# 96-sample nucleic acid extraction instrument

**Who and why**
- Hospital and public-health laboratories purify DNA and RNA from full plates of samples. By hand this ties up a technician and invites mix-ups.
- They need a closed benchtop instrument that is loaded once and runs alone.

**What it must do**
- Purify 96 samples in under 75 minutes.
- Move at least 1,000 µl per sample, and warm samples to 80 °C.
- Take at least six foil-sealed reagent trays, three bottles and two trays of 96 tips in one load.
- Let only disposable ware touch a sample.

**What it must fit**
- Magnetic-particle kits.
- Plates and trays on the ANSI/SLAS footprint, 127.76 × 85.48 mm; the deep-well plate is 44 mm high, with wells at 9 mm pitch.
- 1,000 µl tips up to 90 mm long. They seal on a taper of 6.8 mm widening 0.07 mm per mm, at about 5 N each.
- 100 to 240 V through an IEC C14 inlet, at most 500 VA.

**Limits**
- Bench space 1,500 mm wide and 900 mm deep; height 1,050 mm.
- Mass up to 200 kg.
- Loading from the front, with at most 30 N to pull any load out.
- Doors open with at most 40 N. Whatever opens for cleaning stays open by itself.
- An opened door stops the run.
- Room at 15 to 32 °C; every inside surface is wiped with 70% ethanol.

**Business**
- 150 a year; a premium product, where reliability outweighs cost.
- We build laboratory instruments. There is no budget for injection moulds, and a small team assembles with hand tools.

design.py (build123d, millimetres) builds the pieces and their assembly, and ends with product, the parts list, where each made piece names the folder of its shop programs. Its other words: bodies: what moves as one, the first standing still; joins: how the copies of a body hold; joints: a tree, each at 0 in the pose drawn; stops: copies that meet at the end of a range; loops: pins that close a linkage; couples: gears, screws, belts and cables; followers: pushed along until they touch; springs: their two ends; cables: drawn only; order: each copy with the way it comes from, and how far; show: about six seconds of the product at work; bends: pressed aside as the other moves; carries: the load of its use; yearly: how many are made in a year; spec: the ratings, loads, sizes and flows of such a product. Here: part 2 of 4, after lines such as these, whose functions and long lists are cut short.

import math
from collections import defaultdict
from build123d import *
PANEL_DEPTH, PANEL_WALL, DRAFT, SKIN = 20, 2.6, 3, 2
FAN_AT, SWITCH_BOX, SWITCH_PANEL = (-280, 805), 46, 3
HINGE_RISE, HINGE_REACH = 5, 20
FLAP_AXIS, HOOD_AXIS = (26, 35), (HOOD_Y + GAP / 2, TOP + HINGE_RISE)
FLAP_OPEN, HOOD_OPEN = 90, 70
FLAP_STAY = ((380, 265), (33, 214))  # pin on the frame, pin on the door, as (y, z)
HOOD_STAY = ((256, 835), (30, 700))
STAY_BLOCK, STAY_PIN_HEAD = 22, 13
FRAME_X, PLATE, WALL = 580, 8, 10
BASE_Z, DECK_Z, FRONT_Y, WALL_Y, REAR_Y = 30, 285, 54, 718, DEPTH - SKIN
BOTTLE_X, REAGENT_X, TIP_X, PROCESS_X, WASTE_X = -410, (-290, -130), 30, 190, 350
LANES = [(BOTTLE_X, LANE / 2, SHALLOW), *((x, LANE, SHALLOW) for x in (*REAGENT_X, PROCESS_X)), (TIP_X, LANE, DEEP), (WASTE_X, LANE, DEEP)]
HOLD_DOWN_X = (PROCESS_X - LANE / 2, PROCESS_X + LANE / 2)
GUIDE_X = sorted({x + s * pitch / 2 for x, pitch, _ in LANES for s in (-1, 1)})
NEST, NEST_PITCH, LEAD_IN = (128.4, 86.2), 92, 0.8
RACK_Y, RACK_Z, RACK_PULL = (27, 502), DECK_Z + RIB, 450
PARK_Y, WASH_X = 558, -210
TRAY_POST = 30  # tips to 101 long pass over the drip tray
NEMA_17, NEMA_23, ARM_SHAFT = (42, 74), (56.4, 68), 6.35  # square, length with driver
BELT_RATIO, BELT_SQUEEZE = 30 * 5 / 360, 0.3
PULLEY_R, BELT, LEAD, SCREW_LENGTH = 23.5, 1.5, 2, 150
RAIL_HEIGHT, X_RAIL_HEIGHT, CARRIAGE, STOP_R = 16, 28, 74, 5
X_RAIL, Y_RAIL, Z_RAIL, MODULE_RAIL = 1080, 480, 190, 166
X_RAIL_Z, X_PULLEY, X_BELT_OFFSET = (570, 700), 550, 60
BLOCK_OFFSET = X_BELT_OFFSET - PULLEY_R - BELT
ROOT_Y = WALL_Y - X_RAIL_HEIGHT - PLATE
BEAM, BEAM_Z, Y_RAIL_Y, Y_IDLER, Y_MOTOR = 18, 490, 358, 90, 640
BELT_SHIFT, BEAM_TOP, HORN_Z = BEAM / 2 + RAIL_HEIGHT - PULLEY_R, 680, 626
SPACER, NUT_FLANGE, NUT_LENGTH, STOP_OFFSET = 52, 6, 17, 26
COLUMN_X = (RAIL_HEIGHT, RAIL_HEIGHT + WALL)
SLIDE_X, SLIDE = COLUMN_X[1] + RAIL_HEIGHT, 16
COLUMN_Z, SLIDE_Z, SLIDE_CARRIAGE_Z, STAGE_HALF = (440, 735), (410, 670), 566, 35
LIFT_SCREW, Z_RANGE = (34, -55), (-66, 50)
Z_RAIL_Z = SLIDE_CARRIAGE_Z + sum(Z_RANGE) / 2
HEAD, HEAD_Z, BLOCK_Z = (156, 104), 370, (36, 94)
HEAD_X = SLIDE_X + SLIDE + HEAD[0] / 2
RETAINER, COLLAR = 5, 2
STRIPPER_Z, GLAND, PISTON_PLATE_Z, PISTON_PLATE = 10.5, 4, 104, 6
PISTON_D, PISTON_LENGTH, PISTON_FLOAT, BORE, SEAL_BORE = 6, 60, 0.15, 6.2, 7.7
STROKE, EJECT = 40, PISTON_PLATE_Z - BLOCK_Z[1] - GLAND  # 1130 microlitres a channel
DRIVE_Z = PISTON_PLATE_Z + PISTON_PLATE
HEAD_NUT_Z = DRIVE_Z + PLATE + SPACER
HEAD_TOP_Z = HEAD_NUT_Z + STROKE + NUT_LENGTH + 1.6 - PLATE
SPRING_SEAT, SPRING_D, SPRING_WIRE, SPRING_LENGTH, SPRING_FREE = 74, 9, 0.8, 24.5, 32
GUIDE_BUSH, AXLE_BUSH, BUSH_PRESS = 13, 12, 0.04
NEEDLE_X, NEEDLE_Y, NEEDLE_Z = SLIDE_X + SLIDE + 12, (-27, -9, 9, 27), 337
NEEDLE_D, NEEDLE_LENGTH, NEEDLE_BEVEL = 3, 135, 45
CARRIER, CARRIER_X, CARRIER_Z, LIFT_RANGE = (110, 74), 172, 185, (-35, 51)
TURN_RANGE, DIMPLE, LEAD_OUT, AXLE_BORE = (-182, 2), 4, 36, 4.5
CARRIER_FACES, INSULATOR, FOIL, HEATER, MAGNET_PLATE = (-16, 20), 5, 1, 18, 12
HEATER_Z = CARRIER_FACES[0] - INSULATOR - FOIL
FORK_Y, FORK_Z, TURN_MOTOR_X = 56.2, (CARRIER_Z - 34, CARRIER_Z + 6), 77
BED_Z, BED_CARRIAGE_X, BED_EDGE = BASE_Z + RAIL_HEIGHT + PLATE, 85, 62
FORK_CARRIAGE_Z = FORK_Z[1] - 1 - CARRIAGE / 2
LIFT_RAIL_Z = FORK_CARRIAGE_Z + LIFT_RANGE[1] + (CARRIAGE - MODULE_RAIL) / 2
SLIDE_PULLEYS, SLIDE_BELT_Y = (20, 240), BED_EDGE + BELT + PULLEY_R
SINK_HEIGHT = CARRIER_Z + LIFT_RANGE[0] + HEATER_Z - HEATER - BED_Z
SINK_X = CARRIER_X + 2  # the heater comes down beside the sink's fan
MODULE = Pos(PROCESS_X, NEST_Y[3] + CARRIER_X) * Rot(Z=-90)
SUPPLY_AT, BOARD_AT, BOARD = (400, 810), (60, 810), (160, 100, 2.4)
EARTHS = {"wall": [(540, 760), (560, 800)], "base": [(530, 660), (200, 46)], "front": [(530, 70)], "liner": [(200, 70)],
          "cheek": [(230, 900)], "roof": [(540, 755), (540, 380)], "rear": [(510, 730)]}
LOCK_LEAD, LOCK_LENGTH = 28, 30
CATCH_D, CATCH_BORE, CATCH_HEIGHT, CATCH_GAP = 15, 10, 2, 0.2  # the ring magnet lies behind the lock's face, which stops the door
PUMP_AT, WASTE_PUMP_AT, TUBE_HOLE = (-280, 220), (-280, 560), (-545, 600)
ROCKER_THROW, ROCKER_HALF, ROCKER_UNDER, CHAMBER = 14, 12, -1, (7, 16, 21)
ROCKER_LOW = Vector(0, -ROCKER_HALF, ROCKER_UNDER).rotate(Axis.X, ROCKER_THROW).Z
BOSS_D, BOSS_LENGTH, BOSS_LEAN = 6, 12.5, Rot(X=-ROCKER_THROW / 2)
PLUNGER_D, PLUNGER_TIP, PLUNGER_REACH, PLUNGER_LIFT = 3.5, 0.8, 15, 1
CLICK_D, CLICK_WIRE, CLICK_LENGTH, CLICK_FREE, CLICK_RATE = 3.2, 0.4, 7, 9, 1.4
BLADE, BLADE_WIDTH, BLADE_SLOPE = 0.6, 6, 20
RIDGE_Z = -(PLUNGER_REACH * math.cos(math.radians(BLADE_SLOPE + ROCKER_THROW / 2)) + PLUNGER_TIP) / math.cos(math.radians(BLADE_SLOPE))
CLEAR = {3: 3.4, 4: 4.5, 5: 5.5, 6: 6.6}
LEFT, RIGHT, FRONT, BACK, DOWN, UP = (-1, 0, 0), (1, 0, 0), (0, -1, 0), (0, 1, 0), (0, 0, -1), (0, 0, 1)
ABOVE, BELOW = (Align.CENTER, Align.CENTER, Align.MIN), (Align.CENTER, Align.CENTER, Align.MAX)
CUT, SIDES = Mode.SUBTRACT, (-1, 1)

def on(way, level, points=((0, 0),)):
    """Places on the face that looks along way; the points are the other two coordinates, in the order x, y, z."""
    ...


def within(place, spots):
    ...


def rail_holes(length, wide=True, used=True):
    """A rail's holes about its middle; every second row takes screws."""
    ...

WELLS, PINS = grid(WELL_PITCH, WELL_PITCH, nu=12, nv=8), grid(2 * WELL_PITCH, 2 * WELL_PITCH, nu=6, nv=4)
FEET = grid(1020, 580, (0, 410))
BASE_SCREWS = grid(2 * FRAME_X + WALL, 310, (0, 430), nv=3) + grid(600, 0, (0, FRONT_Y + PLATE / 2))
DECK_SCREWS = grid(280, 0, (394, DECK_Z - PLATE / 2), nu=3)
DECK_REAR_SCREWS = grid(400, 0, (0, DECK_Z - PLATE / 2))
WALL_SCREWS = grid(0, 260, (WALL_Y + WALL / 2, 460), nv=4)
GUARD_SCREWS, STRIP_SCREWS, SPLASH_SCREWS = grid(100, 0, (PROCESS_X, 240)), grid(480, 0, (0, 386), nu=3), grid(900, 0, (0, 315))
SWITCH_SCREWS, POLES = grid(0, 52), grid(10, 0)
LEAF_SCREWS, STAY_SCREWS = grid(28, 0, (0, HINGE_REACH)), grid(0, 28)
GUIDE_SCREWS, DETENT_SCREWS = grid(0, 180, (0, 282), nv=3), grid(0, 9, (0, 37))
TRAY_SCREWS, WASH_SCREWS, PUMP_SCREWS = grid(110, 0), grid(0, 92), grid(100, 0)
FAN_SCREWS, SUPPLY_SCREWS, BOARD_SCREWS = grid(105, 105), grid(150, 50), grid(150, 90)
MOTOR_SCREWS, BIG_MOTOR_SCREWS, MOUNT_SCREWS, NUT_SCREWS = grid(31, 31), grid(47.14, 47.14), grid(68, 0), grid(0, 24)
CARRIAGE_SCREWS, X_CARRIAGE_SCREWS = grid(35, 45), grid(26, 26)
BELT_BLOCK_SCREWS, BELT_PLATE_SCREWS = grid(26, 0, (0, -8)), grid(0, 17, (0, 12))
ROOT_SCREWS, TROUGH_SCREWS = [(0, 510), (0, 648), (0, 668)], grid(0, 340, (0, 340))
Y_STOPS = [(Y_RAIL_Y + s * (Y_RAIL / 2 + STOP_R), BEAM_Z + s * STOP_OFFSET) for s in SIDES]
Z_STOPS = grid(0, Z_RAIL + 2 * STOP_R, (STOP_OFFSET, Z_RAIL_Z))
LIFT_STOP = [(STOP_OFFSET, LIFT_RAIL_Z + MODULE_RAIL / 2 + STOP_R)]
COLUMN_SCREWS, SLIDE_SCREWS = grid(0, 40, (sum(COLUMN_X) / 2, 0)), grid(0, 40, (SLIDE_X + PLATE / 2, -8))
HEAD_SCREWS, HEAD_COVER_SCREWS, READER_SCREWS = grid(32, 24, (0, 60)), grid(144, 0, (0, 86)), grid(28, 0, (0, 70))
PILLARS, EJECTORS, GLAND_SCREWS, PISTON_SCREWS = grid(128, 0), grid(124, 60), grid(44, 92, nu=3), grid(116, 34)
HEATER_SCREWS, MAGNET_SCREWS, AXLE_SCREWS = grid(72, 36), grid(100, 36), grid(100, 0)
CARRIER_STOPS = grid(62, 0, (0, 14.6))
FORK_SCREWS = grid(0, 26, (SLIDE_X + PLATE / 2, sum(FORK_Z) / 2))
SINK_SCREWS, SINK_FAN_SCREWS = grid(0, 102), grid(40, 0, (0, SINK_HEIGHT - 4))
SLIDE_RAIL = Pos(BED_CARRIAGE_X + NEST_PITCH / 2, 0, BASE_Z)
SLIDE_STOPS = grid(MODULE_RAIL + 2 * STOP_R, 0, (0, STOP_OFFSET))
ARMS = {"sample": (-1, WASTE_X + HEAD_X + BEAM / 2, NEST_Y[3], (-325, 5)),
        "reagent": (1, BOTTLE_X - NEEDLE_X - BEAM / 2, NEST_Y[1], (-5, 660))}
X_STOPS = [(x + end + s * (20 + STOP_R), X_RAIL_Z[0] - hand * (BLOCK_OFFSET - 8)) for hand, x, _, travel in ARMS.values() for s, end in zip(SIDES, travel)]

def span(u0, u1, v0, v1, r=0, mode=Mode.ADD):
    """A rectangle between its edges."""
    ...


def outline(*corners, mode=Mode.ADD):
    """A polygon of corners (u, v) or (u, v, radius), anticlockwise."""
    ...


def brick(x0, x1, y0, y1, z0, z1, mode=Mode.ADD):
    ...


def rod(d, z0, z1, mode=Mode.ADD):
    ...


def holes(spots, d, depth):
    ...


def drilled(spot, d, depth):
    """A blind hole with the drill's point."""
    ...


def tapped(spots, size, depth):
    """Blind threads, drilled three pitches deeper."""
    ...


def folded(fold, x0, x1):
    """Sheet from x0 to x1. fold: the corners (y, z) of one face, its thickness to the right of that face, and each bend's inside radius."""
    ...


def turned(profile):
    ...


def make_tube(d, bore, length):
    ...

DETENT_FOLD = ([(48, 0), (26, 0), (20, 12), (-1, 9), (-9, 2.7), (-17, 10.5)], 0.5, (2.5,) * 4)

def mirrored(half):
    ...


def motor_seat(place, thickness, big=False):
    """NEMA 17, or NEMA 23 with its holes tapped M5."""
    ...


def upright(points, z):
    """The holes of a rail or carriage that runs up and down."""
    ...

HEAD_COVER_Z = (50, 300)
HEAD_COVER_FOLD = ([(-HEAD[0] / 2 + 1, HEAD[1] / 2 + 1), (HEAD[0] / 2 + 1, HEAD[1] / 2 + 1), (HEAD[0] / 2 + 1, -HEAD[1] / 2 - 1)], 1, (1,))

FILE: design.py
def make_gland_plate():
    with BuildPart() as p:
        with BuildSketch():
            RectangleRounded(112, 102, 3)
        extrude(amount=GLAND)
        holes(on(UP, GLAND, GLAND_SCREWS), CLEAR[3], GLAND)
        holes(on(UP, GLAND, WELLS), 6.3, GLAND)
    return p.part


def make_piston_plate():
    """The pistons' heads float in its pocket; its corners push the ejector bolts."""
    with BuildPart() as p:
        with BuildSketch():
            RectangleRounded(150, 82, 5)
        extrude(amount=PISTON_PLATE)
        with BuildSketch(Plane.XY.offset(PISTON_PLATE)):
            RectangleRounded(109, 73, 4.5)
        extrude(amount=-2 - PISTON_FLOAT, mode=CUT)
        holes(on(UP, PISTON_PLATE, PILLARS), 16.5, PISTON_PLATE)
        holes(on(UP, PISTON_PLATE, PISTON_SCREWS), 4, PISTON_PLATE)
        holes(on(UP, PISTON_PLATE, WELLS), 6.3, PISTON_PLATE)
    return p.part


def make_drive_plate():
    with BuildPart() as p:
        with BuildSketch():
            RectangleRounded(150, 82, 5)
        extrude(amount=PLATE)
        holes(on(UP, PLATE, PILLARS), GUIDE_BUSH, PLATE)
        holes(on(UP, PLATE, PISTON_SCREWS), CLEAR[4], PLATE)
        holes(on(UP, PLATE, NUT_SCREWS), 4, PLATE)
    return p.part


def make_pillar():
    length = HEAD_TOP_Z - BLOCK_Z[1]
    with BuildPart() as p:
        rod(9.95, 0, length)
        tapped(on(UP, length) + on(DOWN, 0), 5, 14)
    return p.part


def make_head_top():
    with BuildPart() as p:
        with BuildSketch():
            RectangleRounded(146, 60, 5)
        extrude(amount=PLATE)
        motor_seat(Pos(Z=PLATE), PLATE, big=True)
        holes(on(UP, PLATE, PILLARS), CLEAR[5], PLATE)
    return p.part


def make_stripper_plate():
    with BuildPart() as p:
        with BuildSketch() as plan:
            Rectangle(116, 86)
            Rectangle(136, 72)
            fillet(plan.vertices(), 3.2)
        extrude(amount=PLATE)
        holes(on(UP, PLATE, EJECTORS), 5, PLATE)
        holes(on(UP, PLATE, WELLS), 8.05, PLATE)
    return p.part


def make_stripper_sleeve():
    return make_tube(8, 6.2, BLOCK_Z[0] - STRIPPER_Z - PLATE)


def make_stripper_spring():
    return make_tube(SPRING_D, SPRING_D - 2 * SPRING_WIRE, SPRING_LENGTH)


def make_head_cover():
    """Its x is the head's z, and its y the head's x."""
    with BuildPart() as p:
        add(folded(HEAD_COVER_FOLD, *HEAD_COVER_Z))
        holes(on(UP, HEAD[1], [(z, x) for x, z in HEAD_COVER_SCREWS]), CLEAR[3], 2 * HEAD[1])
        holes(on(BACK, HEAD[0] / 2 + 1, [(z, y) for y, z in READER_SCREWS]), CLEAR[4], 1)
    return p.part


def make_head_back():
    with BuildPart() as p:
        with BuildSketch(Plane.XZ):
            span(1 - HEAD[0] / 2, HEAD[0] / 2 - 0.5, *HEAD_COVER_Z, 1)
        extrude(amount=1)
        holes(on(BACK, 0, HEAD_COVER_SCREWS), CLEAR[3], 1)
    return p.part


# ---------------------------------------------------------------- heater and magnet module

PLUG = [(3.6, 0), (3.6, 1.3), (3, 1.3), (3, 2.7), (3.6, 2.7), (3.6, 6.3), (3, 6.3), (3, 7.7), (3.6, 7.7), (3.6, 9)]
PLUG_BORE, AXLE = 3.1, [(7.96, -65, 65), (5, 65, 86)]
SINK_HALF = [(u + du, v) for u in range(0, 48, 12) for du, v in ((1.5, 0), (1.5, SINK_HEIGHT - 8), (10.5, SINK_HEIGHT - 8), (10.5, 0))] + [(55, 0), (55, SINK_HEIGHT)]


def make_module_bed():
    with BuildPart() as p:
        with BuildSketch():
            span(-10, SINK_X + CARRIER[1] / 2, -86, BED_EDGE, 5)
            with Locations(LIFT_SCREW):
                RectangleRounded(45, 45, 3, mode=CUT)
        extrude(amount=-PLATE)
        for x, y, points in ((BED_CARRIAGE_X, 0, CARRIAGE_SCREWS), (BED_CARRIAGE_X, BED_EDGE, BELT_BLOCK_SCREWS), (SINK_X, 0, SINK_SCREWS)):
            holes(within(Pos(x, y), on(UP, 0, points)), CLEAR[4], PLATE)
        holes(on(UP, 0, COLUMN_SCREWS), CLEAR[5], PLATE)
        holes(within(Pos(*LIFT_SCREW), on(UP, 0, MOUNT_SCREWS)), 4, PLATE)
    return p.part


def make_module_upright():
    with BuildPart() as p:
        brick(*COLUMN_X, -30, STAGE_HALF, BED_Z, LIFT_STOP[0][1] + 7)
        holes(on(RIGHT, COLUMN_X[1], upright(rail_holes(MODULE_RAIL), LIFT_RAIL_Z)), 4, WALL)
        holes(on(RIGHT, COLUMN_X[1], LIFT_STOP), 6, WALL)
        tapped(on(DOWN, BED_Z, COLUMN_SCREWS), 5, 14)
    return p.part


def make_fork_back():
    with BuildPart() as p:
        with BuildSketch(Plane.YZ.offset(SLIDE_X)):
            outline(*mirrored([(30, FORK_CARRIAGE_Z - 25, 4), (30, FORK_Z[0], 6.5), (FORK_Y, FORK_Z[0]), (FORK_Y, FORK_Z[1])]))
        extrude(amount=PLATE)
        holes(on(LEFT, SLIDE_X, upright(CARRIAGE_SCREWS, FORK_CARRIAGE_Z)), CLEAR[4], PLATE)
        tapped(on(UP, FORK_Z[1], SLIDE_SCREWS) + on(FRONT, -FORK_Y, FORK_SCREWS) + on(BACK, FORK_Y, FORK_SCREWS), 4, 11)
    return p.part


def make_fork_cheek():
    low, notch = FORK_Z[0] - CARRIER_Z, FORK_Z[1] - 1 - CARRIER_Z
    with BuildPart() as p:
        with BuildSketch(Plane.XZ), Locations((0, CARRIER_Z)):
            outline((SLIDE_X - 1, low, 2), (TURN_MOTOR_X + 24, -22, 5), (CARRIER_X - 40, -10, 10), (CARRIER_X + 12, -10, 8), (CARRIER_X + 12, 10, 8),
                    (CARRIER_X - 40, 10, 10), (TURN_MOTOR_X + 24, 22, 5), (TURN_MOTOR_X - 23, 22, 2), (TURN_MOTOR_X - 23, notch, 2), (SLIDE_X - 1, notch, 2))
        extrude(amount=PLATE)
        motor_seat(on(BACK, 0, [(TURN_MOTOR_X, CARRIER_Z)])[0], PLATE)
        holes(on(BACK, 0, [(CARRIER_X, CARRIER_Z)]), AXLE_BUSH, PLATE)
        holes(on(BACK, 0, FORK_SCREWS), CLEAR[4], PLATE)
    return p.part


def carrier_layer(thickness):
    with BuildPart() as p:
        with BuildSketch():
            RectangleRounded(*CARRIER, 4)
        extrude(amount=thickness)
    return p.part


def make_carrier():
    low, high = CARRIER_FACES
    with BuildPart() as p:
        add(Pos(Z=low) * carrier_layer(high - low))
        with BuildSketch(Plane.XY.offset(high)):
            RectangleRounded(90, 58, 7)
        extrude(amount=low + 6 - high, mode=CUT)
        holes(on(RIGHT, CARRIER[0] / 2), 8, CARRIER[0])
        holes(on(DOWN, low, HEATER_SCREWS), CLEAR[3], 6)
        holes(on(UP, high, AXLE_SCREWS), 4, high - low)
        tapped(on(UP, high, MAGNET_SCREWS), 3, 8)
        tapped(on(RIGHT, CARRIER[0] / 2, CARRIER_STOPS), 4, 10)
        holes(on(DOWN, low, [(LEAD_OUT, 0)]), 12, 6)
    return p.part


def make_axle():
    """The thin end takes the pulley; the heater's leads leave through the other."""
    with BuildPart() as p:
        for step in AXLE:
            rod(*step)
        drilled(*on(DOWN, AXLE[0][1]), AXLE_BORE, 3 - LEAD_OUT - AXLE[0][1])
        holes(on(FRONT, -4, [(0, -LEAD_OUT)]), 4, 3.5)
    return p.part


def make_insulator():
    with BuildPart() as p:
        add(carrier_layer(INSULATOR))
        with BuildSketch():  # room for the heater's thermostat, fuse and leads
            span(4, LEAD_OUT + 7, -8, 8, 4.5)
        extrude(amount=INSULATOR, mode=CUT)
        holes(on(DOWN, 0, HEATER_SCREWS), CLEAR[3], INSULATOR)
    return p.part


def make_heater_block():
    with BuildPart() as p:
        add(carrier_layer(HEATER))
        tapped(on(DOWN, 0, HEATER_SCREWS), 3, 9)
        with Locations(*on(UP, HEATER, WELLS)):  # the cones centre the wells
            Cone(0, DIMPLE, DIMPLE, align=BELOW, mode=CUT)
    return p.part


def make_pin_floor():
    with BuildPart() as p:
        add(carrier_layer(SKIN))
        holes(on(DOWN, 0, MAGNET_SCREWS), CLEAR[3], SKIN)
    return p.part


def make_magnet_plate():
    with BuildPart() as p:
        add(carrier_layer(MAGNET_PLATE))
        holes(on(DOWN, 0, PINS), 4.5, MAGNET_PLATE)
        holes(on(DOWN, 0, PINS), SEAL_BORE, PLUG[-1][1] + 0.1)
        holes(on(UP, MAGNET_PLATE, MAGNET_SCREWS), CLEAR[3], MAGNET_PLATE)
        holes(on(UP, MAGNET_PLATE, MAGNET_SCREWS), 6.2, 3.5)
    return p.part


def make_pin_plug():
    return turned([(PLUG_BORE / 2, 0), *PLUG, (PLUG_BORE / 2, PLUG[-1][1])])


def make_heat_sink():
    """It stands on its fins, which close to ducts against the bed."""
    with BuildPart() as p:
        with BuildSketch(Plane.YZ):
            Polygon(*mirrored(SINK_HALF), align=None)
        extrude(amount=CARRIER[1] / 2, both=True)
        tapped(on(DOWN, 0, SINK_SCREWS) + on(RIGHT, CARRIER[1] / 2, SINK_FAN_SCREWS), 4, 11)
    return p.part


def make_controller_board():
    with BuildPart() as p:
        Box(*BOARD, align=ABOVE)
        holes(on(DOWN, 0, BOARD_SCREWS), 3.2, BOARD[2])
    return p.part


# ---------------------------------------------------------------- bought parts

def make_cap_screw(d, length):
    with BuildPart() as p:
        rod({3: 5.5, 4: 7, 5: 8.5, 6: 10}[d], 0, d)
        rod(d, -length, 0)
        with BuildSketch(Plane.XY.offset(d)):
            RegularPolygon(0.45 * d, 6)
        extrude(amount=-d / 2, mode=CUT)
    return p.part


def make_button_screw(d, length):
    with BuildPart() as p:
        add(turned([(0, -length), (d / 2, -length), (d / 2, 0), (0.95 * d, 0), (0.9 * d, 0.2 * d), (0.45 * d, 0.55 * d), (0, 0.55 * d)]))
        with BuildSketch(Plane.XY.offset(0.2 * d)):
            RegularPolygon(0.36 * d, 6)
        extrude(amount=d, mode=CUT)
    return p.part


def make_tapping_screw(length):
    return turned([(0, -length), (0.4, -length), (2.1, 3.4 - length), (2.1, 0), (4, 0), (4, 2), (2.6, 3.5), (0, 3.5)])


def make_round(*steps):
    """A stepped round part; each step is (diameter, from, to)."""
    with BuildPart() as p:
        for step in steps:
            rod(*step)
    return p.part


def make_hollow(bore, *steps):
    with BuildPart() as p:
        add(make_round(*steps))
        Hole(bore / 2)
    return p.part


def make_shoulder_screw(d, length):
    """ISO 7379."""
    head, height, thread, end = {6: (10, 4.5, 5, 9.5), 8: (STAY_PIN_HEAD, 5.5, 6, 11)}[d]
    return make_round((head, length, length + height), (d - 0.04, 0, length), (thread, -end, 0))


def make_grommet(hole, bore, panel):
    return make_hollow(bore, (hole + 2, -panel - 1.5, -panel), (hole, -panel, 0), (hole + 5, 0, 2))


def make_post(size, d, height):
    with BuildPart() as p:
        add(make_round((d, 0, height), (size, -7, 0)))
        rod(size, height - 9, height, CUT)
    return p.part


def make_nut(size, flats, height):
    with BuildPart() as p:
        with BuildSketch():
            RegularPolygon(flats / 2, 6, major_radius=False)
            Circle(size / 2, mode=CUT)
        extrude(amount=height)
    return p.part


def make_o_ring():
    with BuildPart() as p:
        Torus(3.5, 0.5)
    return p.part


def make_rail(length, wide=True):
    width, height = (42, 9.5) if wide else (15, 15)
    spots = on(UP, height, rail_holes(length, wide, used=False))
    with BuildPart() as p:
        Box(length, width, height, align=ABOVE)
        for s in SIDES:  # ball tracks
            brick(-length, length, s * width / 2 - 1, s * width / 2 + 1, height - 4, height - 2, CUT)
        holes(spots, CLEAR[4], height)
        holes(spots, 8, 4.5 if wide else 6)
    return p.part


def make_carriage(wide=True):
    length, width, top, half, height = (CARRIAGE, 60, RAIL_HEIGHT, 21.02, 9.5) if wide else (61, 34, X_RAIL_HEIGHT, 7.52, 15)
    with BuildPart() as p:
        with BuildSketch(Plane.YZ):
            span(-width / 2, width / 2, 3.4, top)
            span(-half, half, 0, height + 0.02, mode=CUT)
            for s in SIDES:
                span(s * half, s * (half - 1), height - 3.98, height - 2.02)
        extrude(amount=length / 2, both=True)
        holes(on(UP, top, CARRIAGE_SCREWS if wide else X_CARRIAGE_SCREWS), 4, 5)
    return p.part


def make_motor():
    with BuildPart() as p:
        Box(NEMA_17[0], *NEMA_17, align=BELOW)
        chamfer(p.edges().filter_by(Axis.Z), 3.5)
        rod(22, 0, 2)
        rod(5.04, -20, 2, CUT)
        holes(on(UP, 0, MOTOR_SCREWS), 3, 5)
    return p.part


def make_big_motor(shaft=5):
    with BuildPart() as p:
        Box(NEMA_23[0], *NEMA_23, align=BELOW)
        with Locations(*on(UP, -5, BIG_MOTOR_SCREWS)):
            Box(10, 10, NEMA_23[1], align=BELOW, mode=CUT)
        rod(38.1, 0, 1.6)
        rod(shaft + 0.04, -20, 2, CUT)
        holes(on(UP, 0, BIG_MOTOR_SCREWS), 5.2, 5)
    return p.part


def make_motor_shaft(d=5):
    with BuildPart() as p:
        rod(d, -20, 24)
        brick(d / 2 - 0.5, d, -d, d, 4, 24, CUT)
    return p.part


def make_lead_screw(length):
    return make_round((5, -20, 2.5), (8, 2.5, length))


def make_lead_nut():
    with BuildPart() as p:
        add(make_hollow(8, (32, 0, NUT_FLANGE), (13, 0, NUT_LENGTH)))
        holes(on(DOWN, 0, NUT_SCREWS), CLEAR[4], NUT_FLANGE)
    return p.part


PULLEY = [(51, 8, 9.5), (2 * PULLEY_R, 9.5, 20.5), (51, 20.5, 22)]  # teeth left off


def make_pulley(bore=5):
    with BuildPart() as p:
        add(make_hollow(bore, (20, 0, 8), *PULLEY))
        holes(on(RIGHT, 10, [(0, 4)]), 4, 10)
    return p.part


def make_belt(centres):  # teeth left off
    with BuildPart() as p:
        with BuildSketch(), Locations((centres / 2, 0)):
            SlotCenterToCenter(centres, 2 * (PULLEY_R + BELT))
            SlotCenterToCenter(centres, 2 * PULLEY_R, mode=CUT)
        extrude(amount=5, both=True)
    return p.part


def make_hinge_leaf(fixed):
    """The pin lies along x, and belongs to the fixed leaf."""
    with BuildPart() as p:
        with BuildSketch(Plane.YZ):
            Circle(HINGE_RISE - 0.3)
            span(0, HINGE_REACH + 6, -HINGE_RISE, 3 - HINGE_RISE)
        extrude(amount=22, both=True)
        for x0, x1 in [(-10.1, 10.1)] if fixed else [(-22, -10), (10, 22)]:
            brick(x0, x1, -6, 6, -6, 6, CUT)
        Cylinder(2.5 if fixed else 2.55, 44, rotation=(0, 90, 0), mode=Mode.ADD if fixed else CUT)
        holes(on(DOWN, -HINGE_RISE, LEAF_SCREWS), CLEAR[4], 3)
    return p.part


def stay_lengths(pins, axis, angle):
    """A stay's length between its pins with the door shut, and its stroke."""
    fixed, moving, axis = Vector(pins[0]), Vector(pins[1]), Vector(axis)
    shut = (moving - fixed).length
    return shut, (axis + (moving - axis).rotate(Axis.Z, angle) - fixed).length - shut


FLAP_STAY_SIZE, HOOD_STAY_SIZE = stay_lengths(FLAP_STAY, FLAP_AXIS, FLAP_OPEN), stay_lengths(HOOD_STAY, HOOD_AXIS, -HOOD_OPEN - 3)


def make_stay_tube(length, stroke):
    with BuildPart() as p:
        Cylinder(8, 15.8, rotation=(0, 90, 0))
        rod(15, 5, length - 15)
        rod(10.1, length - 35 - stroke, length - 25, CUT)
        rod(6.1, length - 25, length, CUT)
        holes(on(RIGHT, 8), 8.1, 16)
    return p.part


def make_stay_rod(length, stroke):
    with BuildPart() as p:
        Cylinder(8, 15.8, rotation=(0, 90, 0))
        rod(6, -25 - stroke, -5)
        rod(10, -31 - stroke, -25 - stroke)
        holes(on(RIGHT, 8), 8.1, 16)
    return p.part


def make_fan(size, depth, screws):
    with BuildPart() as p:
        with BuildSketch():
            RectangleRounded(size, size, 5)
            Circle(size / 2 - 2, mode=CUT)
            Circle(size / 5)
            with PolarLocations(size / 3, 7):
                Rectangle(size / 3.2, size / 8)
        extrude(amount=depth)
        holes(on(UP, depth, screws), CLEAR[4], depth)
    return p.part


def make_unit(size, screws):
    """A pump: its case on a foot of 2 mm."""
    with BuildPart() as p:
        Box(*size, align=ABOVE)
        Box(2 * screws[-1][0] + 10, size[1], 2, align=ABOVE)
        holes(on(UP, 2, screws), CLEAR[4], 2)
    return p.part


def make_power_supply():
    with BuildPart() as p:
        Box(215, 115, 30, align=ABOVE)
        holes(on(DOWN, 0, SUPPLY_SCREWS), 4, 5)
    return p.part


def make_heater_foil():
    with BuildPart() as p:
        add(carrier_layer(FOIL))
        brick(8, 28, -5, 5, FOIL, FOIL + 4)
        holes(on(DOWN, 0, HEATER_SCREWS), CLEAR[3], FOIL)
    return p.part


def make_panel_unit(body, bezel, panel):
    """A snap-in switch or inlet; the panel's face is z = 0."""
    with BuildPart() as p:
        Box(*body, align=BELOW)
        fillet(p.edges().filter_by(Axis.Z), 2.2)
        Box(*bezel, align=ABOVE)
        with BuildSketch(Plane.YZ):  # barbs
            Polygon(*mirrored([(body[1] / 2, -panel - 4), (body[1] / 2 + 0.6, -panel)]), align=None)
        extrude(amount=5, both=True)
        for s in SIDES:  # the barbs stand on spring arms
            brick(-body[0], body[0], s * (body[1] / 2 - 1.5) - 0.5, s * (body[1] / 2 - 1.5) + 0.5, -body[2] + 3, 0, CUT)
    return p.part


def make_switch():
    with BuildPart() as p:
        add(make_panel_unit((22, 30, 24), (26, 34, 2), SWITCH_PANEL))
        for end, floor in ((13.5, ROCKER_UNDER), (CHAMBER[1] / 2, ROCKER_LOW)):  # the two floors stop the rocker, off and on
            brick(-9.05, 9.05, -13.5, end, floor, 2, CUT)
        with Locations(*POLES):
            Box(*CHAMBER, align=BELOW, mode=CUT)
        holes(on(RIGHT, 10.5), 3.05, 21)
    return p.part


def make_rocker():
    with BuildPart() as p:
        with BuildSketch(Plane.YZ):
            Polygon((-ROCKER_HALF, ROCKER_UNDER), (ROCKER_HALF, ROCKER_UNDER), (ROCKER_HALF, 3), (0, 3), (-ROCKER_HALF, 6), align=None)
        extrude(amount=9, both=True)
        Cylinder(1.5, 20.8, rotation=(0, 90, 0))
        with Locations(*within(BOSS_LEAN, on(UP, 0, POLES))):
            rod(BOSS_D, -BOSS_LENGTH, 0)
            rod(PLUNGER_D + 0.1, -BOSS_LENGTH, 0, CUT)
    return p.part


def make_switch_spring():
    return make_tube(CLICK_D, CLICK_D - 2 * CLICK_WIRE, CLICK_LENGTH)


def make_switch_plunger():
    r, apex = PLUNGER_D / 2, PLUNGER_REACH + PLUNGER_TIP * math.sqrt(2)
    with BuildPart() as p:
        with BuildSketch(Plane.XZ):
            outline((-r, CLICK_LENGTH), (r, CLICK_LENGTH), (r, apex - r), (0, apex, PLUNGER_TIP), (-r, apex - r))
            split(bisect_by=Plane.YZ)
        revolve(axis=Axis.Z)
    return p.part


def make_contact_blade():  # its tipping onto the fixed contact is left off
    half, floor = CHAMBER[1] / 2, -CHAMBER[2]
    knee = RIDGE_Z - half * math.tan(math.radians(BLADE_SLOPE))
    return folded(([(-half, floor), (-half, knee), (0, RIDGE_Z), (half, knee), (half, floor)], BLADE, (BLADE,) * 3), -BLADE_WIDTH / 2, BLADE_WIDTH / 2)


def make_lock():
    with BuildPart() as p:
        rod(30, 0, LOCK_LENGTH)
        rod(CATCH_BORE, LOCK_LENGTH - 5, LOCK_LENGTH, CUT)
        rod(4, 0, 10, CUT)
        holes(on(UP, LOCK_LENGTH), CATCH_D + 0.1, CATCH_HEIGHT + CATCH_GAP)
    return p.part


def make_catch_magnet():
    return make_tube(CATCH_D, CATCH_BORE, CATCH_HEIGHT)


def make_barcode_reader():
    with BuildPart() as p:
        brick(0, 22, -24, 24, 16, 100)
        fillet(p.edges(), 2)
        with Locations((11, 10, 100)):
            Cylinder(5, 12, align=ABOVE)
        holes(on(RIGHT, 22, READER_SCREWS), CLEAR[4], 22)
    return p.part


def make_processing_plate():
    well = turned([(0, 0), (3.8, 3.8), (3.8, 42), (0, 42)])
    with BuildPart() as p:
        with BuildSketch():
            RectangleRounded(127.76, 85.48, 3.2)
        extrude(amount=2.41)
        Box(123.5, 81.5, 44, align=ABOVE)
        Box(121, 79, 43, align=ABOVE, mode=CUT)
        with Locations(*on(UP, 1, WELLS)):
            add(well)
        holes(on(UP, 44, WELLS), 6.6, 39)
    return p.part


# ---------------------------------------------------------------- where each copy stands, how it moves and how it goes in

places, bodies = defaultdict(list), defaultdict(list, frame=[])
joins, joints, stops, couples, loops, springs, bends = [], [], [], [], [], [], []
followers = [{"joint": "stripper", "between": ["Ejector bolt-1", "Piston plate-1"], "toward": 1}]


def last(name, back=0):
    return f"{name}-{len(places[name]) - back}"


def place_of(copy):
    name, k = copy.rsplit("-", 1)
    return places[name][int(k) - 1]


def point(place, *at):
    return [round(v, 3) for v in (place * Pos(*at or (0, 0, 0))).position]


def along(place, way=UP):
    return point(Rot(*place.orientation), *way)


def fit(name, spots, body="frame", way=None, travel=60, join=None, then=()):
    """Places copies of a piece, and gives the steps that put them in: each from way, or down its own z. join: (copy, kind); then: the way on outward."""
    steps = defaultdict(list)
    for spot in spots if isinstance(spots, list) else [spots]:
        places[name].append(spot)
        bodies[body].append(last(name))
        steps[tuple(way or along(spot))].append(last(name))
        if join:
            joins.append([last(name), *join])
    return [{"put": names, **({"path": [[travel * v for v in way], *then]} if then else {"from": way, "travel": travel})} for way, names in steps.items()]


def together(first, *others):
    return [{**first[0], "put": [name for steps in (first, *others) for step in steps for name in step["put"]]}]


def group(name, steps, way, travel=100):
    return [{"group": name, "steps": steps}, {"put": ["@" + name], "from": way, "travel": travel}]


def joint(kind, body, parent, place, axis=UP, **more):
    joints.append({"name": body, "type": kind, "on": parent, "moves": body, "at": point(place), "axis": along(place, axis), **more})


def end_stops(body, ends, moving, fixed):
    stops.extend({"joint": body, "at": end, "between": [moving, copy]} for end, copy in zip(ends, fixed))


def motor(kind, shaft, name, parent, place, plate, **more):
    """A motor with its face on place, on a plate of that thickness: NEMA 17 is screwed through the plate, NEMA 23 into it."""
    joint("hinge", name, parent, place, **more)
    steps = together(fit(kind, place, parent, along(place, DOWN), 160), fit(shaft, place, name))
    joints[-1]["holds_by"] = [last(kind), last(shaft)]  # it has no brake: its current holds it, and the Tr8x2 screws lock themselves
    if kind in ("Arm motor", "Lift motor", "Piston motor"):
        return steps + fit("Cap screw M5x12", within(place, on(DOWN, -5, BIG_MOTOR_SCREWS)), parent, travel=80)
    return steps + fit(f"Cap screw M3x{plate // 2 * 2 + 4}", within(place, on(UP, plate, MOTOR_SCREWS)), parent, travel=20)


def pulley(body, place, kind="Pulley", seat=2):
    """seat: how far from the axis its set screw bears."""
    return fit(kind, place, body, travel=25) + fit("Set screw M4x8", within(place, on(RIGHT, seat + 8, [(0, 4)])), body, travel=25)


def belt_motor(slide, parent, place, plate, travel, sense, unit=("Belt motor", "Motor shaft"), wheel=()):
    steps = motor(*unit, slide + " motor", parent, place, plate, range=sorted(sense * end / BELT_RATIO for end in travel))
    return steps + pulley(slide + " motor", place * Pos(Z=plate + 1), *wheel)


def lay_belt(copy):
    return [{"put": [copy], "in_place": "wound"}]  # an endless belt, walked over the flanges


def belt(kind, slide, parent, idler, sense, clamp):
    """The idler, and the belt from the motor's pulley."""
    wheel = bodies[slide + " motor"][1]
    joint("hinge", slide + " idler", parent, idler)
    steps = together(fit("Idler stud", idler, parent, travel=30), fit("Idler", idler * Pos(Z=1), slide + " idler"))
    middle = Vector(point(idler, 0, 0, 16))
    fit(kind, Location(Plane(middle, x_dir=Vector(point(place_of(wheel), 0, 0, 15)) - middle, z_dir=along(idler))), parent)
    couples.append({"follows": slide + " idler", "drive": slide + " motor", "between": [last("Idler"), wheel], "belt": last(kind)})
    couples.append({"follows": slide, "drive": slide + " motor", "ratio": sense * BELT_RATIO, "between": [clamp, wheel], "belt": last(kind)})
    return steps + lay_belt(last(kind))


def belt_block(body, place):
    return fit("Belt block", place, body) + fit("Cap screw M4x16", within(place, on(DOWN, -PLATE, BELT_BLOCK_SCREWS)), body)


def belt_plate(body, place):
    out = [along(place, (80, 0, 0))]
    return (fit("Belt plate", place * Pos(Y=BELT), body, along(place, BACK), 10, then=out)
            + fit("Cap screw M3x10", within(place, on(BACK, BELT + 2, BELT_PLATE_SCREWS)), body, travel=12, then=out))


def rail_screws(name, place, level, points, body, carriages):
    """Carriages, each (copy, place along the rail), are pushed aside for the screws that they cover."""
    rows = defaultdict(list)
    for u, v in points:
        rows[tuple((copy, math.copysign(45, at - u)) for copy, at in carriages if abs(at - u) < 42)].append((u, v))
    return [step | ({"aside": {copy: along(place, (u, 0, 0)) for copy, u in over}} if over else {})
            for over, row in rows.items() for step in fit(name, within(place, on(UP, level, row)), body, travel=20)]


def guideway(kind, screws, parent, body, place, at, travel):
    """A wide rail along place's x, with its carriage so far from the middle."""
    joint("slide", body, parent, place * Pos(at, 0, 8), RIGHT, range=travel)
    steps = together(fit(kind + " rail", place, parent), fit(kind + " carriage", place * Pos(at), body))
    return steps + rail_screws("Cap screw M4x12", place, 5, screws, parent, [(last(kind + " carriage"), at)])


def earth(spots, body="frame", sheet=0):
    """Lugs on masked metal, each with its own screw: tapped into plate, or through sheet of that thickness with a nut."""
    if not sheet:
        return fit("Earth lug", spots, body) + fit("Button screw M4x8", [spot * Pos(Z=1) for spot in spots], body)
    return (fit("Button screw M4x8", [spot * on(DOWN, -sheet)[0] for spot in spots], body)
            + fit("Earth lug", spots, body) + fit("Earth nut", [spot * Pos(Z=1) for spot in spots], body))


def screw_drive(slide, sense=1):
    couples.append({"follows": slide, "drive": slide + " motor", "ratio": sense * LEAD / 360, "between": [last("Lead nut"), bodies[slide + " motor"][0]]})


def turns(travel, sense=1):
    return sorted(sense * 360 * end / LEAD for end in travel)


def standing(stage, z):
    """The place of an upright rail on a stage's column."""
    return stage * Location(Plane((COLUMN_X[1], 0, z), x_dir=UP, z_dir=RIGHT))


def carrier(place):
    body, (low, high) = "carrier", CARRIER_FACES
    top = high + SKIN
    pins = []
    for k, spot in enumerate(within(place, on(UP, top, PINS)), 1):
        steps = fit("Pin plug", spot, body) + fit("Magnet pin", spot, body, join=(last("Pin plug"), "glue"))
        fit("O-ring", [spot * Pos(Z=z) for z in (2, 7)], body)
        pins.append(steps + [{"put": [last("O-ring", 1), last("O-ring")], "in_place": "opened"}])  # stretched over the plug
    steps = fit("Carrier", place, body) + fit("Insulator", place * Pos(Z=low - INSULATOR), body, DOWN) + fit("Heater foil", place * Pos(Z=HEATER_Z), body, DOWN)
    steps += fit("Heater block", within(place, on(DOWN, HEATER_Z)), body) + fit("Cap screw M3x20", within(place, on(UP, low + 6, HEATER_SCREWS)), body)
    cover = fit("Pin floor", place * Pos(Z=high), body) + [step for alike in zip(*pins) for step in together(*([one] for one in alike))]
    cover += fit("Magnet plate", place * Pos(Z=top), body) + fit("Cap screw M3x16", within(place, on(UP, top + MAGNET_PLATE - 3.5, MAGNET_SCREWS)), body)
    return steps, cover


def fork():
    body, axis = "module lift", MODULE * Pos(CARRIER_X, 0, CARRIER_Z)
    axle, = within(axis, on(FRONT, 0))
    drive, = within(MODULE, on(FRONT, -FORK_Y, [(TURN_MOTOR_X, CARRIER_Z)]))
    joint("hinge", "carrier", body, axle, range=TURN_RANGE)
    steps, magnets = carrier(axis * Rot(Z=90))
    steps += fit("Axle", axle, "carrier", travel=160) + fit("Cap screw M4x8", within(axis * Rot(Z=90), on(RIGHT, CARRIER[0] / 2, CARRIER_STOPS)), "carrier")
    end_stops("carrier", TURN_RANGE, "Fork cheek-2", ("Cap screw M4x8-1", "Cap screw M4x8-2"))
    steps += fit("Set screw M4x8", within(axis * Rot(Z=90), on(UP, 11.98, AXLE_SCREWS)), "carrier") + magnets
    for s, way in zip(SIDES, (FRONT, BACK)):
        cheek = fit("Fork cheek", MODULE * Pos(Y=s * (FORK_Y + PLATE / 2) + PLATE / 2), body)
        cheek += fit("Axle bush", within(axis, on(way, s * FORK_Y)), body, along(MODULE, (0, -s, 0)), join=(last("Fork cheek"), "press"))
        steps += group(last("Fork cheek").lower(), cheek, along(MODULE, way))
    steps += fit("Fork back", MODULE, body, BACK)
    steps += fit("Cap screw M4x16", within(MODULE, on(FRONT, -FORK_Y - PLATE, FORK_SCREWS) + on(BACK, FORK_Y + PLATE, FORK_SCREWS)), body)
    steps = group("fork", steps, FRONT, 200)
    steps += fit("Cap screw M4x12", within(MODULE, on(RIGHT, SLIDE_X + PLATE, upright(CARRIAGE_SCREWS, FORK_CARRIAGE_Z))), body, travel=20)
    steps += motor("Belt motor", "Motor shaft", "turn motor", body, drive, PLATE, range=TURN_RANGE)
    steps[-2] = {"put": steps[-2]["put"], "path": [(35, 0, 0), (0, 0, 100)]}
    steps += pulley("turn motor", drive * Pos(Z=PLATE + 1)) + pulley("carrier", axle * Pos(Z=FORK_Y + PLATE + 1), seat=2.5)
    fit("Turn belt", drive * Pos(Z=PLATE + 16), body)
    couples.append({"follows": "carrier", "drive": "turn motor", "between": [last("Pulley"), last("Pulley", 1)], "belt": "Turn belt-1"})
    return steps + lay_belt("Turn belt-1")


def raised_mount(place, body):
    """The two spacers that stand on place under a motor mount, and the screws through them."""
    return fit("Spacer", within(place, on(UP, 0, MOUNT_SCREWS)), body), fit("Cap screw M4x65", within(place, on(UP, SPACER + 5, MOUNT_SCREWS)), body, travel=70)

def module():
    body, lift, bed = "module slide", "module lift", MODULE * Pos(Z=BED_Z)
    travel, rail = (0, NEST_PITCH), MODULE * SLIDE_RAIL
    track = guideway("Module", rail_holes(MODULE_RAIL), "frame", body, rail, -NEST_PITCH / 2, travel)
    track += fit("Cap screw M6x8", within(rail, on(UP, 0, SLIDE_STOPS)))
    end_stops(body, travel, last("Module carriage"), (last("Cap screw M6x8", 1), last("Cap screw M6x8")))
    clamp, foot, sink = bed * Pos(BED_CARRIAGE_X, BED_EDGE), bed * Pos(*LIFT_SCREW), bed * Pos(SINK_X)
    steps = fit("Module bed", bed, body) + fit("Module upright", MODULE, body) + fit("Cap screw M5x20", within(bed, on(DOWN, -PLATE, COLUMN_SCREWS)), body)
    steps += belt_block(body, clamp) + guideway("Module", rail_holes(MODULE_RAIL), body, lift, standing(MODULE, LIFT_RAIL_Z), FORK_CARRIAGE_Z - LIFT_RAIL_Z, LIFT_RANGE)
    steps += fit("Cap screw M6x8", within(MODULE, on(RIGHT, COLUMN_X[1], LIFT_STOP)), body)
    steps += fit("Heat sink", sink, body) + fit("Cap screw M4x16", within(sink, on(DOWN, -PLATE, SINK_SCREWS)), body)
    steps += fit("Sink fan", within(sink, on(RIGHT, CARRIER[1] / 2, [(0, SINK_HEIGHT - 24)])), body)
    steps += fit("Cap screw M4x20", within(sink, on(RIGHT, CARRIER[1] / 2 + 12, SINK_FAN_SCREWS)), body)
    steps = track + group("module", steps, UP) + fit("Cap screw M4x12", within(bed * Pos(BED_CARRIAGE_X), on(UP, 0, CARRIAGE_SCREWS)), body)
    end_stops(lift, LIFT_RANGE[:1], "Heater block-1", ["Heat sink-1"])
    end_stops(lift, LIFT_RANGE[1:], last("Module carriage"), [last("Cap screw M6x8")])

    stand, post = (MODULE * Pos(x, SLIDE_BELT_Y, BASE_Z) for x in SLIDE_PULLEYS)
    spacers, screws = raised_mount(stand, "frame")
    drive = fit("Motor mount", stand * Pos(Z=SPACER)) + belt_motor(body, "frame", stand * on(DOWN, SPACER + 5)[0], 5, travel, -1)
    steps += spacers + group("slide drive", drive, UP) + screws + fit("Idler post", post)
    steps += belt("Slide belt", body, "frame", post * Pos(Z=20), -1, last("Belt block")) + belt_plate(body, clamp)

    spacers, screws = raised_mount(foot, body)
    drive = fit("Motor mount", foot * Pos(Z=SPACER), body) + motor("Fork motor", "Fork screw", lift + " motor", body, foot * Pos(Z=SPACER), 5, range=turns(LIFT_RANGE, -1))
    steps += spacers + group("lift drive", drive, UP) + screws + fork()
    top = MODULE * Pos(Z=FORK_Z[1])
    nut = top * Pos(*LIFT_SCREW, PLATE + NUT_FLANGE)
    steps += fit("Nut plate", top, lift, travel=80) + fit("Cap screw M4x16", within(top, on(UP, PLATE, SLIDE_SCREWS)), lift)
    steps += fit("Lead nut", nut * Rot(Y=180), lift, UP, 80) + fit("Cap screw M4x12", within(nut, on(UP, 0, NUT_SCREWS)), lift)
    screw_drive(lift, -1)
    return steps


def sample_head(head, body):
    low, high = BLOCK_Z
    block = "Cylinder block-1"
    joint("slide", "pistons", body, head * Pos(Z=DRIVE_Z), range=(-EJECT, STROKE))
    joint("slide", "stripper", body, head * Pos(Z=low), range=(1 - EJECT, 0))
    steps = fit("Cylinder block", head, body) + fit("Tip cone", within(head, on(UP, 0, WELLS)), body, DOWN, join=(block, "press"))
    steps += fit("Cone retainer", head * Pos(Z=low), body, DOWN) + fit("Cap screw M3x10", within(head, on(DOWN, low - RETAINER, GLAND_SCREWS)), body)
    steps += fit("O-ring", within(head, on(UP, high - 0.8, WELLS)), body) + fit("Gland plate", head * Pos(Z=high), body)
    steps += fit("Cap screw M3x10", within(head, on(UP, high + GLAND, GLAND_SCREWS)), body)
    steps += fit("Pillar", within(head, on(UP, high, PILLARS)), body) + fit("Cap screw M5x20", within(head, on(DOWN, low + 46, PILLARS)), body, travel=110)

    seats, under = within(head, on(UP, SPRING_SEAT, EJECTORS)), within(head, on(UP, STRIPPER_Z + PLATE, EJECTORS))
    steps += fit("Stripper spring", seats, body) + fit("Stripper sleeve", under, "stripper", DOWN) + fit("Stripper plate", head * Pos(Z=STRIPPER_Z), "stripper", DOWN)
    steps += fit("Ejector bolt", under, "stripper", travel=100)
    springs.extend({"copy": f"Stripper spring-{k}", "from": [body, point(seat)], "to": ["stripper", point(seat, 0, 0, SPRING_LENGTH)]} for k, seat in enumerate(seats, 1))
    end_stops("stripper", [0], "Stripper sleeve-1", [block])

    drive = fit("Drive plate", head * Pos(Z=DRIVE_Z), "pistons")
    drive += fit("Guide bush", within(head, on(DOWN, DRIVE_Z, PILLARS)), "pistons", join=("Drive plate-1", "press"))
    plunger = fit("Piston plate", head * Pos(Z=PISTON_PLATE_Z), "pistons") + fit("Piston", within(head, on(UP, DRIVE_Z - PISTON_LENGTH - PISTON_FLOAT, WELLS)), "pistons", travel=70)
    plunger += group("drive plate", drive, UP) + fit("Cap screw M4x14", within(head, on(UP, DRIVE_Z + PLATE, PISTON_SCREWS)), "pistons")
    plunger += fit("Spacer", within(head, on(UP, DRIVE_Z + PLATE, NUT_SCREWS)), "pistons") + fit("Lead nut", head * Pos(Z=HEAD_NUT_Z), "pistons")
    plunger += fit("Cap screw M4x65", within(head, on(UP, HEAD_NUT_Z + NUT_FLANGE, NUT_SCREWS)), "pistons", travel=70)
    top = fit("Head top", head * Pos(Z=HEAD_TOP_Z), body)
    top += motor("Piston motor", "Piston screw", "pistons motor", body, head * on(DOWN, HEAD_TOP_Z + PLATE)[0], PLATE, range=turns((-EJECT, STROKE)))
    screw_drive("pistons")
    end_stops("pistons", [-EJECT], "Piston plate-1", ["Gland plate-1"])
    end_stops("pistons", [STROKE], last("Lead nut"), ["Piston motor-1"])
    return steps + group("plunger", plunger, UP, 180) + group("head top", top, UP) + fit("Cap screw M5x20", within(head, on(UP, HEAD_TOP_Z + PLATE, PILLARS)), body)


def head_covers():
    head, body = stage_of("sample") * Pos(HEAD_X, 0, HEAD_Z), "sample z"
    outward, half = along(head, RIGHT), (HEAD[0] / 2 + 1, HEAD[1] / 2 + 1)
    steps = fit("Head cover", head * Location(Plane.ZX), body, along(head, (1, 1, 0))) + fit("Head back", head * Pos(Y=-HEAD[1] / 2), body, along(head, FRONT))
    steps += fit("Button screw M3x8", within(head, on(BACK, half[1], HEAD_COVER_SCREWS) + on(FRONT, -half[1], HEAD_COVER_SCREWS)), body)
    return steps + fit("Barcode reader", head * Pos(half[0]), body, outward) + fit("Cap screw M4x30", within(head, on(RIGHT, half[0] + 22, READER_SCREWS)), body)


def reagent_head(stage, body):
    steps = fit("Needle holder", stage * Pos(Z=HEAD_Z), body) + fit("Needle", within(stage, on(UP, NEEDLE_Z, [(NEEDLE_X, y) for y in NEEDLE_Y])), body, travel=130)
    return steps + fit("Set screw M3x6", within(stage, on(RIGHT, NEEDLE_X + NEEDLE_D / 2 + 6, [(y, HEAD_Z + 50) for y in NEEDLE_Y])), body)


def stage_of(name):
    hand, x, y, _ = ARMS[name]
    return Pos(x + hand * BEAM / 2, y) * Rot(Z=90 - 90 * hand)


def lift_stage(name):
    stage, body, lift = stage_of(name), name + " y", name + " z"
    outward = along(stage, RIGHT)
    steps = fit("Column", stage, body, outward)
    steps += fit("Button screw M4x10", within(stage, on(RIGHT, COLUMN_X[1] - 4, [(u, BEAM_Z + v) for u, v in CARRIAGE_SCREWS])), body)
    steps += guideway("Z", rail_holes(Z_RAIL), body, lift, standing(stage, Z_RAIL_Z), SLIDE_CARRIAGE_Z - Z_RAIL_Z, Z_RANGE)
    steps += fit("Cap screw M6x8", within(stage, on(RIGHT, COLUMN_X[1], Z_STOPS)), body)
    end_stops(lift, Z_RANGE, last("Z carriage"), (last("Cap screw M6x8", 1), last("Cap screw M6x8")))
    head = sample_head(stage * Pos(HEAD_X, 0, HEAD_Z), lift) if name == "sample" else reagent_head(stage, lift)
    head += fit("Slide plate", stage, lift, along(stage, LEFT)) + fit("Cap screw M4x25", within(stage * Pos(Z=HEAD_Z), on(LEFT, SLIDE_X, HEAD_SCREWS)), lift)
    top = stage * Pos(Z=SLIDE_Z[1])
    nut = top * Pos(*LIFT_SCREW, -NUT_FLANGE)
    head += fit("Nut plate", top, lift) + fit("Cap screw M4x16", within(top, on(UP, PLATE, SLIDE_SCREWS)), lift)
    head += fit("Lead nut", nut, lift, DOWN) + fit("Cap screw M4x12", within(nut, on(DOWN, 0, NUT_SCREWS)), lift)
    steps += group(name + " head", head, outward)
    steps += fit("Cap screw M4x20", within(stage, on(RIGHT, SLIDE_X + SLIDE, upright(CARRIAGE_SCREWS, SLIDE_CARRIAGE_Z))), lift, travel=40)
    cap = stage * Pos(Z=COLUMN_Z[1])
    drive = fit("Lift plate", cap, body) + motor("Lift motor", "Lift screw", lift + " motor", body, cap * on(DOWN, PLATE, [LIFT_SCREW])[0], PLATE, range=turns(Z_RANGE))
    screw_drive(lift)
    return steps + group(name + " lift drive", drive, UP, 160) + fit("Cap screw M5x20", within(cap, on(UP, PLATE, COLUMN_SCREWS)), body)


def arm_drive(name, clamp):
    body, (hand, _, _, travel) = name + " x", ARMS[name]
    z = X_RAIL_Z[0] - hand * X_BELT_OFFSET
    seat = Location(Plane((-hand * X_PULLEY, WALL_Y + WALL, z), x_dir=(hand, 0, 0), z_dir=FRONT))
    steps = belt_motor(body, "frame", seat, WALL, travel, -hand, ("Arm motor", "Arm shaft"), ("Arm pulley", ARM_SHAFT / 2 - 0.5))
    steps += belt("X belt", body, "frame", on(FRONT, WALL_Y, [(hand * X_PULLEY, z)])[0], -hand, clamp)
    steps += fit("Cap screw M6x8", on(FRONT, WALL_Y, X_STOPS[:2] if hand < 0 else X_STOPS[2:]))
    end_stops(body, travel, clamp, (last("Cap screw M6x8", 1), last("Cap screw M6x8")))
    return steps


def arm(name):
    hand, x, y, travel = ARMS[name]
    body, slide, root = name + " x", name + " y", Pos(x)
    reach = [Y_RAIL_Y + s * (Y_RAIL - CARRIAGE) / 2 - y for s in SIDES]
    side = (hand, 0, 0)
    joint("slide", body, "frame", Pos(x, WALL_Y - 10, X_RAIL_Z[0]), RIGHT, range=travel)
    clamp = Location(Plane((x, ROOT_Y + PLATE, X_RAIL_Z[0] - hand * BLOCK_OFFSET), x_dir=side, z_dir=BACK))
    rail = Location(Plane((x + hand * BEAM / 2, Y_RAIL_Y, BEAM_Z), x_dir=BACK, z_dir=side))
    steps = fit(name.title() + " beam", root, body) + fit("Arm plate", Pos(x, ROOT_Y), body, BACK) + fit("Cap screw M5x20", within(root, on(BACK, ROOT_Y + PLATE, ROOT_SCREWS)), body)
    steps += belt_block(body, clamp) + guideway("Y", rail_holes(Y_RAIL), body, slide, rail, y - Y_RAIL_Y, reach)
    steps += fit("Cap screw M6x8", within(root, on(side, hand * BEAM / 2, Y_STOPS)), body)
    end_stops(slide, reach, last("Y carriage"), (last("Cap screw M6x8", 1), last("Cap screw M6x8")))
    steps += fit("Cable trough", Pos(x, 0, BEAM_Z + 50), body) + fit("Button screw M4x10", within(root, on(UP, BEAM_Z + 52, TROUGH_SCREWS)), body)
    mount = Pos(x + hand * BELT_SHIFT, Y_MOTOR, BEAM_Z - 21) * Rot(Z=90)
    steps += group(name + " y drive", fit("Motor mount", mount, body) + belt_motor(slide, body, mount, 5, reach, hand), DOWN)
    steps += fit("Cap screw M4x12", within(mount, on(DOWN, 0, MOUNT_SCREWS)), body)
    steps += belt("Y belt", slide, body, Pos(x + hand * BELT_SHIFT, Y_IDLER, BEAM_Z - 16), hand, last("Column", -1))
    steps = group(name + " arm", steps, FRONT) + fit("Cap screw M4x12", within(root, on(FRONT, ROOT_Y, [(u, z + v) for z in X_RAIL_Z for u, v in X_CARRIAGE_SCREWS])), body, travel=20)
    return steps + belt_plate(body, clamp) + lift_stage(name)


def chassis():
    steps = fit("Base", Pos(Z=BASE_Z)) + fit("Foot", on(DOWN, BASE_Z - PLATE, FEET)) + earth(on(UP, BASE_Z, EARTHS["base"][:1])) + module()
    for name, at in (("Dosing pump", PUMP_AT), ("Waste pump", WASTE_PUMP_AT)):
        steps += fit(name, Pos(*at, BASE_Z)) + fit("Cap screw M4x10", within(Pos(*at), on(UP, BASE_Z + 2, PUMP_SCREWS)))
    steps += fit("Side frame", [Pos(s * (FRAME_X + WALL / 2)) for s in SIDES]) + fit("Cap screw M4x16", on(DOWN, BASE_Z - PLATE, BASE_SCREWS[:-2]))
    steps += fit("Deck", Pos(Z=DECK_Z), way=FRONT, travel=700) + fit("Rear wall", Pos(Y=WALL_Y), way=BACK, travel=100)
    for way, s in zip((LEFT, RIGHT), SIDES):
        steps += fit("Cap screw M4x20", on(way, s * (FRAME_X + WALL), DECK_SCREWS)) + fit("Cap screw M5x20", on(way, s * (FRAME_X + WALL), WALL_SCREWS))
    steps += fit("Cap screw M4x20", on(BACK, WALL_Y + WALL, DECK_REAR_SCREWS))
    for z in X_RAIL_Z:
        rail, = on(FRONT, WALL_Y, [(0, z)])
        steps += together(fit("X rail", rail), *(fit("X carriage", rail * Pos(x), name + " x") for name, (_, x, _, _) in ARMS.items()))
        carriages = [(last("X carriage", back), x) for back, (_, x, _, _) in zip((1, 0), ARMS.values())]
        steps += rail_screws("Cap screw M4x16", rail, 9, rail_holes(X_RAIL, False), "frame", carriages)
    return steps


def deck_fittings():
    steps = fit("Splash strip", Pos(Y=WALL_Y), way=FRONT) + fit("Button screw M4x12", on(FRONT, WALL_Y - 6, SPLASH_SCREWS))
    for x in GUIDE_X:
        steps += fit("Hold-down rail" if x in HOLD_DOWN_X else "Guide", Pos(x, 0, DECK_Z))
    steps += fit("Button screw M4x16", on(UP, DECK_Z + 9, [(x, y) for x in GUIDE_X for _, y in GUIDE_SCREWS]))
    detents = on(UP, DECK_Z, [(x, RACK_Y[1]) for x, _, _ in LANES])
    steps += fit("Detent", detents) + fit("Button screw M3x8", [spot for detent in detents for spot in within(detent, on(UP, DETENT_FOLD[1], DETENT_SCREWS))])
    park, wash = Pos(WASTE_X, PARK_Y, DECK_Z), Pos(WASH_X, PARK_Y, DECK_Z)
    steps += fit("Tray post", within(park, on(UP, 0, TRAY_SCREWS))) + fit("Drip tray", park * Pos(Z=TRAY_POST))
    steps += fit("Cap screw M4x10", within(park, on(UP, TRAY_POST + 3, TRAY_SCREWS)))
    return steps + fit("Wash well", wash) + fit("Cap screw M4x35", within(wash, on(UP, 28, WASH_SCREWS))) + fit("Drain barb", within(wash, on(DOWN, 0)))
